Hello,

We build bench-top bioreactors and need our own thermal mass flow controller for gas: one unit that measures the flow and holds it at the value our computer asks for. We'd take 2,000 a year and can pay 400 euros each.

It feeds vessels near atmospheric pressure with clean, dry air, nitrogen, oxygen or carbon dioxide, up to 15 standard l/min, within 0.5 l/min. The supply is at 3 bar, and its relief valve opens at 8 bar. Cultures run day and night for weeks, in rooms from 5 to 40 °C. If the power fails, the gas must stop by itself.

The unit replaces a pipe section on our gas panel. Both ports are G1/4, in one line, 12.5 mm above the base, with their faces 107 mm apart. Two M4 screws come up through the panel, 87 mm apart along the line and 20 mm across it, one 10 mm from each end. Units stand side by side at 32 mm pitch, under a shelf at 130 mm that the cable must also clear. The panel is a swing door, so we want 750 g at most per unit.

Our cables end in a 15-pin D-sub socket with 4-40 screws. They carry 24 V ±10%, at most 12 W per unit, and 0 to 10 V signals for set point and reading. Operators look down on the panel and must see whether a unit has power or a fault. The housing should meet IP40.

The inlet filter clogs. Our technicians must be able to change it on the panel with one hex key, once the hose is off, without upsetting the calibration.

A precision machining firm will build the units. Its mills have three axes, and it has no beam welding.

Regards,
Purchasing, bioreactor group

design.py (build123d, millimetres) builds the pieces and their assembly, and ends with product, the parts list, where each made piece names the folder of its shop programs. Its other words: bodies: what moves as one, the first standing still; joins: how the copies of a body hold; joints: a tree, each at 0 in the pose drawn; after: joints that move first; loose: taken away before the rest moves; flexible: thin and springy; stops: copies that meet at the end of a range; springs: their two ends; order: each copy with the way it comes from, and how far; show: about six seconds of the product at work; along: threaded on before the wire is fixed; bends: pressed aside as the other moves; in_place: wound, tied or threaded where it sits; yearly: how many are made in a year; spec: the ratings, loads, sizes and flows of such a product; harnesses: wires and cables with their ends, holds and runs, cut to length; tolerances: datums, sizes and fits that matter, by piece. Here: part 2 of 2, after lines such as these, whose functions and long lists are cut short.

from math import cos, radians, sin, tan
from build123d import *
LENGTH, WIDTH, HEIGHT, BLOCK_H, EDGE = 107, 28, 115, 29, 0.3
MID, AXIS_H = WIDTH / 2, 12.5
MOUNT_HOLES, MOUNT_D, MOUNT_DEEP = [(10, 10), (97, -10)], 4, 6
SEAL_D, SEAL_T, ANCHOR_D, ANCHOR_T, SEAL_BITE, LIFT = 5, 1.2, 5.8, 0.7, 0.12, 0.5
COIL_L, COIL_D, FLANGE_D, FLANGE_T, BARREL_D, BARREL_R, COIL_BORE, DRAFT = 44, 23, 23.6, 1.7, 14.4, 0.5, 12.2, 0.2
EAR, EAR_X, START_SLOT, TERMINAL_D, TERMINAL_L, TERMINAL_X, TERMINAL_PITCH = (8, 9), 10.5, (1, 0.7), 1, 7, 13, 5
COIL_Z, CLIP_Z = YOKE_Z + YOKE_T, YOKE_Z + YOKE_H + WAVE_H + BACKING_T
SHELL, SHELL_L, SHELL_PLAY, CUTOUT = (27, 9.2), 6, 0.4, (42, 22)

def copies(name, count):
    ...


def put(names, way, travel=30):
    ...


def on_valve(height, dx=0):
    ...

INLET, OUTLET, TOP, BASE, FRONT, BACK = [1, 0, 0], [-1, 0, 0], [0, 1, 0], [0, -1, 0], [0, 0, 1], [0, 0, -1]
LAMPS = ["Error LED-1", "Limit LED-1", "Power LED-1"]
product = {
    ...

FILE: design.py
    "harnesses": [
        {"name": "Coil", "after": "Jack post-1",  # only plugged in here: the leads are soldered and taped on at winding
         "ends": {"coil": {"on": "Winding-1", "by": "solder", "at": on_valve(COIL_Z + TERMINAL_L, TERMINAL_X),  # on its terminals
                           "out": TOP, "row": FRONT, "pitch": TERMINAL_PITCH},
                  "drive": {"board": "Main board-1", "ref": "J2"}},
         "holds": {"wrap": {"by": "tape", "on": "Winding-1", "at": on_valve(COIL_Z + COIL_L / 2, COIL_D / 2 + 1), "along": TOP}},
         "runs": [["coil", 15, "wrap", 35, "drive"]],
         "wires": [["+24V", "drive.1", "coil.1", "AWG26 PTFE red", 0.18], ["COIL", "drive.2", "coil.2", "AWG26 PTFE black", 0.18]]},
        {"name": "Sensor", "after": "Jack post-1",
         "ends": {"cell": {"board": "Sensor board-1", "ref": "J1"}, "bus": {"board": "Main board-1", "ref": "J3"}},
         "runs": [["cell", 30, "bus"]],
         "wires": [[net, f"bus.{pin}", f"cell.{pin}", f"AWG28 {colour}", 0.01]
                   for pin, net, colour in ((1, "VCELL", "red"), (2, "GND", "black"), (3, "SDA", "white"), (4, "SCL", "yellow"))]},
    ],
    "order": [
        {"group": "adjuster", "steps": [{"put": ["Adjusting pin-1"]}, put("Pin O-ring-1", BASE)]},
        {"group": "core", "steps": [{"put": ["Guide tube-1"]}, put("Pole-1", TOP),
                                    put("Preload screw-1", TOP), put("@adjuster", BASE, 60)]},
        # The flat springs turn the plunger as it lifts: both lie the same way up, on a jig whose pins pass through their slits
        {"group": "armature", "steps": [
            {"put": ["Seal holder-1"]}, {"put": ["Seat seal-1"], "in_place": "poured"},
            *[put(part, TOP) for part in ("Flat spring-1", "Hub spacer-1", "Rim spacer-1", "Flat spring-2", "Plunger-1")]]},
        {"group": "flange", "steps": [{"put": ["Flux plate-1"]}, put("Key pin-1", TOP)]},
        {"group": "valve", "steps": [{"put": ["Valve body-1"]}, *[put(part, TOP, 70) for part in (
            "@armature", "Closing spring-1", "Stop shim-1", "Neck O-ring-1", "@core", "@flange")]]},
        {"put": ["Flow block-1"]},
        {"group": "element", "steps": [{"put": ["Orifice tube-1"]}, put("Stack O-ring-1", INLET)]},
        *[put(part, INLET, 70) for part in ("@element", "Filter disc-1", "Filter O-ring-1", "Face O-ring-1", "Inlet plate-1",
                                            copies("Plate screw", 2))],
        *[put(part, TOP, 70) for part in (
            copies("Port O-ring", 3) + ["Face O-ring-2"], "Sensor body-1", "Channel O-ring-1", "Sensor chip-1", "Sensor clamp-1",
            "Sensor board-1", copies("Sensor screw", 4), "@valve", copies("Valve screw", 4))],  # crosswise, to 0.5 Nm
        {"group": "chassis", "steps": [{"put": ["Chassis-1"]}, put(copies("Standoff", 4), BACK),
                                       put(copies("Clinch nut", 2), INLET), put(copies("Clinch nut", 4)[2:], OUTLET)]},
        put("@chassis", BACK, 40), put(copies("Foot clamp", 2), FRONT), put(copies("Chassis screw", 4), TOP, 90),
        {"group": "coil", "steps": [{"put": ["Bobbin-1"]}, put(copies("Coil terminal", 2), TOP),
                                    {"put": ["Winding-1"], "in_place": "wound"}, put("Wave washer-1", TOP), put("Yoke-1", OUTLET)]},
        *[put(part, TOP, 70) for part in ("@coil", "Wave washer-2", "Backing washer-1", "Coil circlip-1")],
        put("Lock nut-1", TOP),  # locked at calibration, when the valve cracks at 0.125 A and 3 bar
        {"group": "board", "steps": [{"put": ["Main board-1"]}, *[put(part, FRONT) for part in (LAMPS + ["Indicator housing-1"], "D-sub plug-1")]]},
        {"put": ["@board"], "path": [[-SHELL_L - 0.3, 0, 0], [0, 0, 40]]},
        put(copies("Board screw", 4), FRONT), put(copies("Jack post", 2), INLET),
        put("Cover-1", FRONT, 40), put(copies("Cover screw", 2), OUTLET),
        put(["Cover screw-3", "Earth washer-1"], INLET), put("Earth lock washer-1", INLET), put("Earth screw-1", INLET),
        put("Lamp film-1", TOP), put("Tamper label-1", FRONT), put("Port cap-1", INLET), put("Port cap-2", OUTLET),
    ],
    "show": [{"move": {"inlet cap": 20, "outlet cap": 20}, "seconds": 1.5}, {"light": True, "seconds": 1},
             {"move": {"valve": LIFT}, "seconds": 1}, {"move": {"valve": LIFT / 2}, "seconds": 1.5},
             {"move": {"valve": 0}, "seconds": 1}],
    "spec": {
        "size": [None, HEIGHT, WIDTH], "grams": 736, "volts": 24, "watts": 10, "ip": 40, "bar": 10,
        "range_c": [-10, 70],  # of the gas; oxygen to 60, the room to 50
        "meets": ["air", "N2", "O2", "CO2"],
        "wetted": [f"{name}-1" for name in (
            "Flow block", "Inlet plate", "Filter disc", "Orifice tube", "Sensor body", "Sensor chip", "Valve body", "Guide tube",
            "Pole", "Plunger", "Seal holder", "Seat seal", "Hub spacer", "Rim spacer", "Closing spring", "Stop shim", "Adjusting pin",
            "Stack O-ring", "Filter O-ring", "Channel O-ring", "Neck O-ring", "Pin O-ring")]
        + copies("Flat spring", 2) + copies("Port O-ring", 3) + copies("Face O-ring", 2),
        "mates": [["Inlet plate-1", "G1/4", [LENGTH, AXIS_H, MID], INLET], ["Flow block-1", "G1/4", [0, AXIS_H, MID], OUTLET],
                  *[["Flow block-1", "M4", [x, 0, MID - y], BASE] for x, y in MOUNT_HOLES]],
        "flows": [{"of": "nitrogen", "bar": 10, "in": [LENGTH - 9, AXIS_H, MID], "out": [9, AXIS_H, MID],
                   "open": {"valve": LIFT}, "shut": {"valve": 0}}],
        "loads": [{"in": "Flow block-1", "bar": 10}, {"in": "Guide tube-1", "bar": 10}],
        # The motor is the solenoid: at 0.175 A it pulls 5.8 N shut and 7 N open, against 3.7 and 5.9 N of the three springs.
        "work": [{"drive": "valve", "by": "motor", "out": "valve", "travel": LIFT, "newtons": 5.9, "rated": 7}],
    },
}
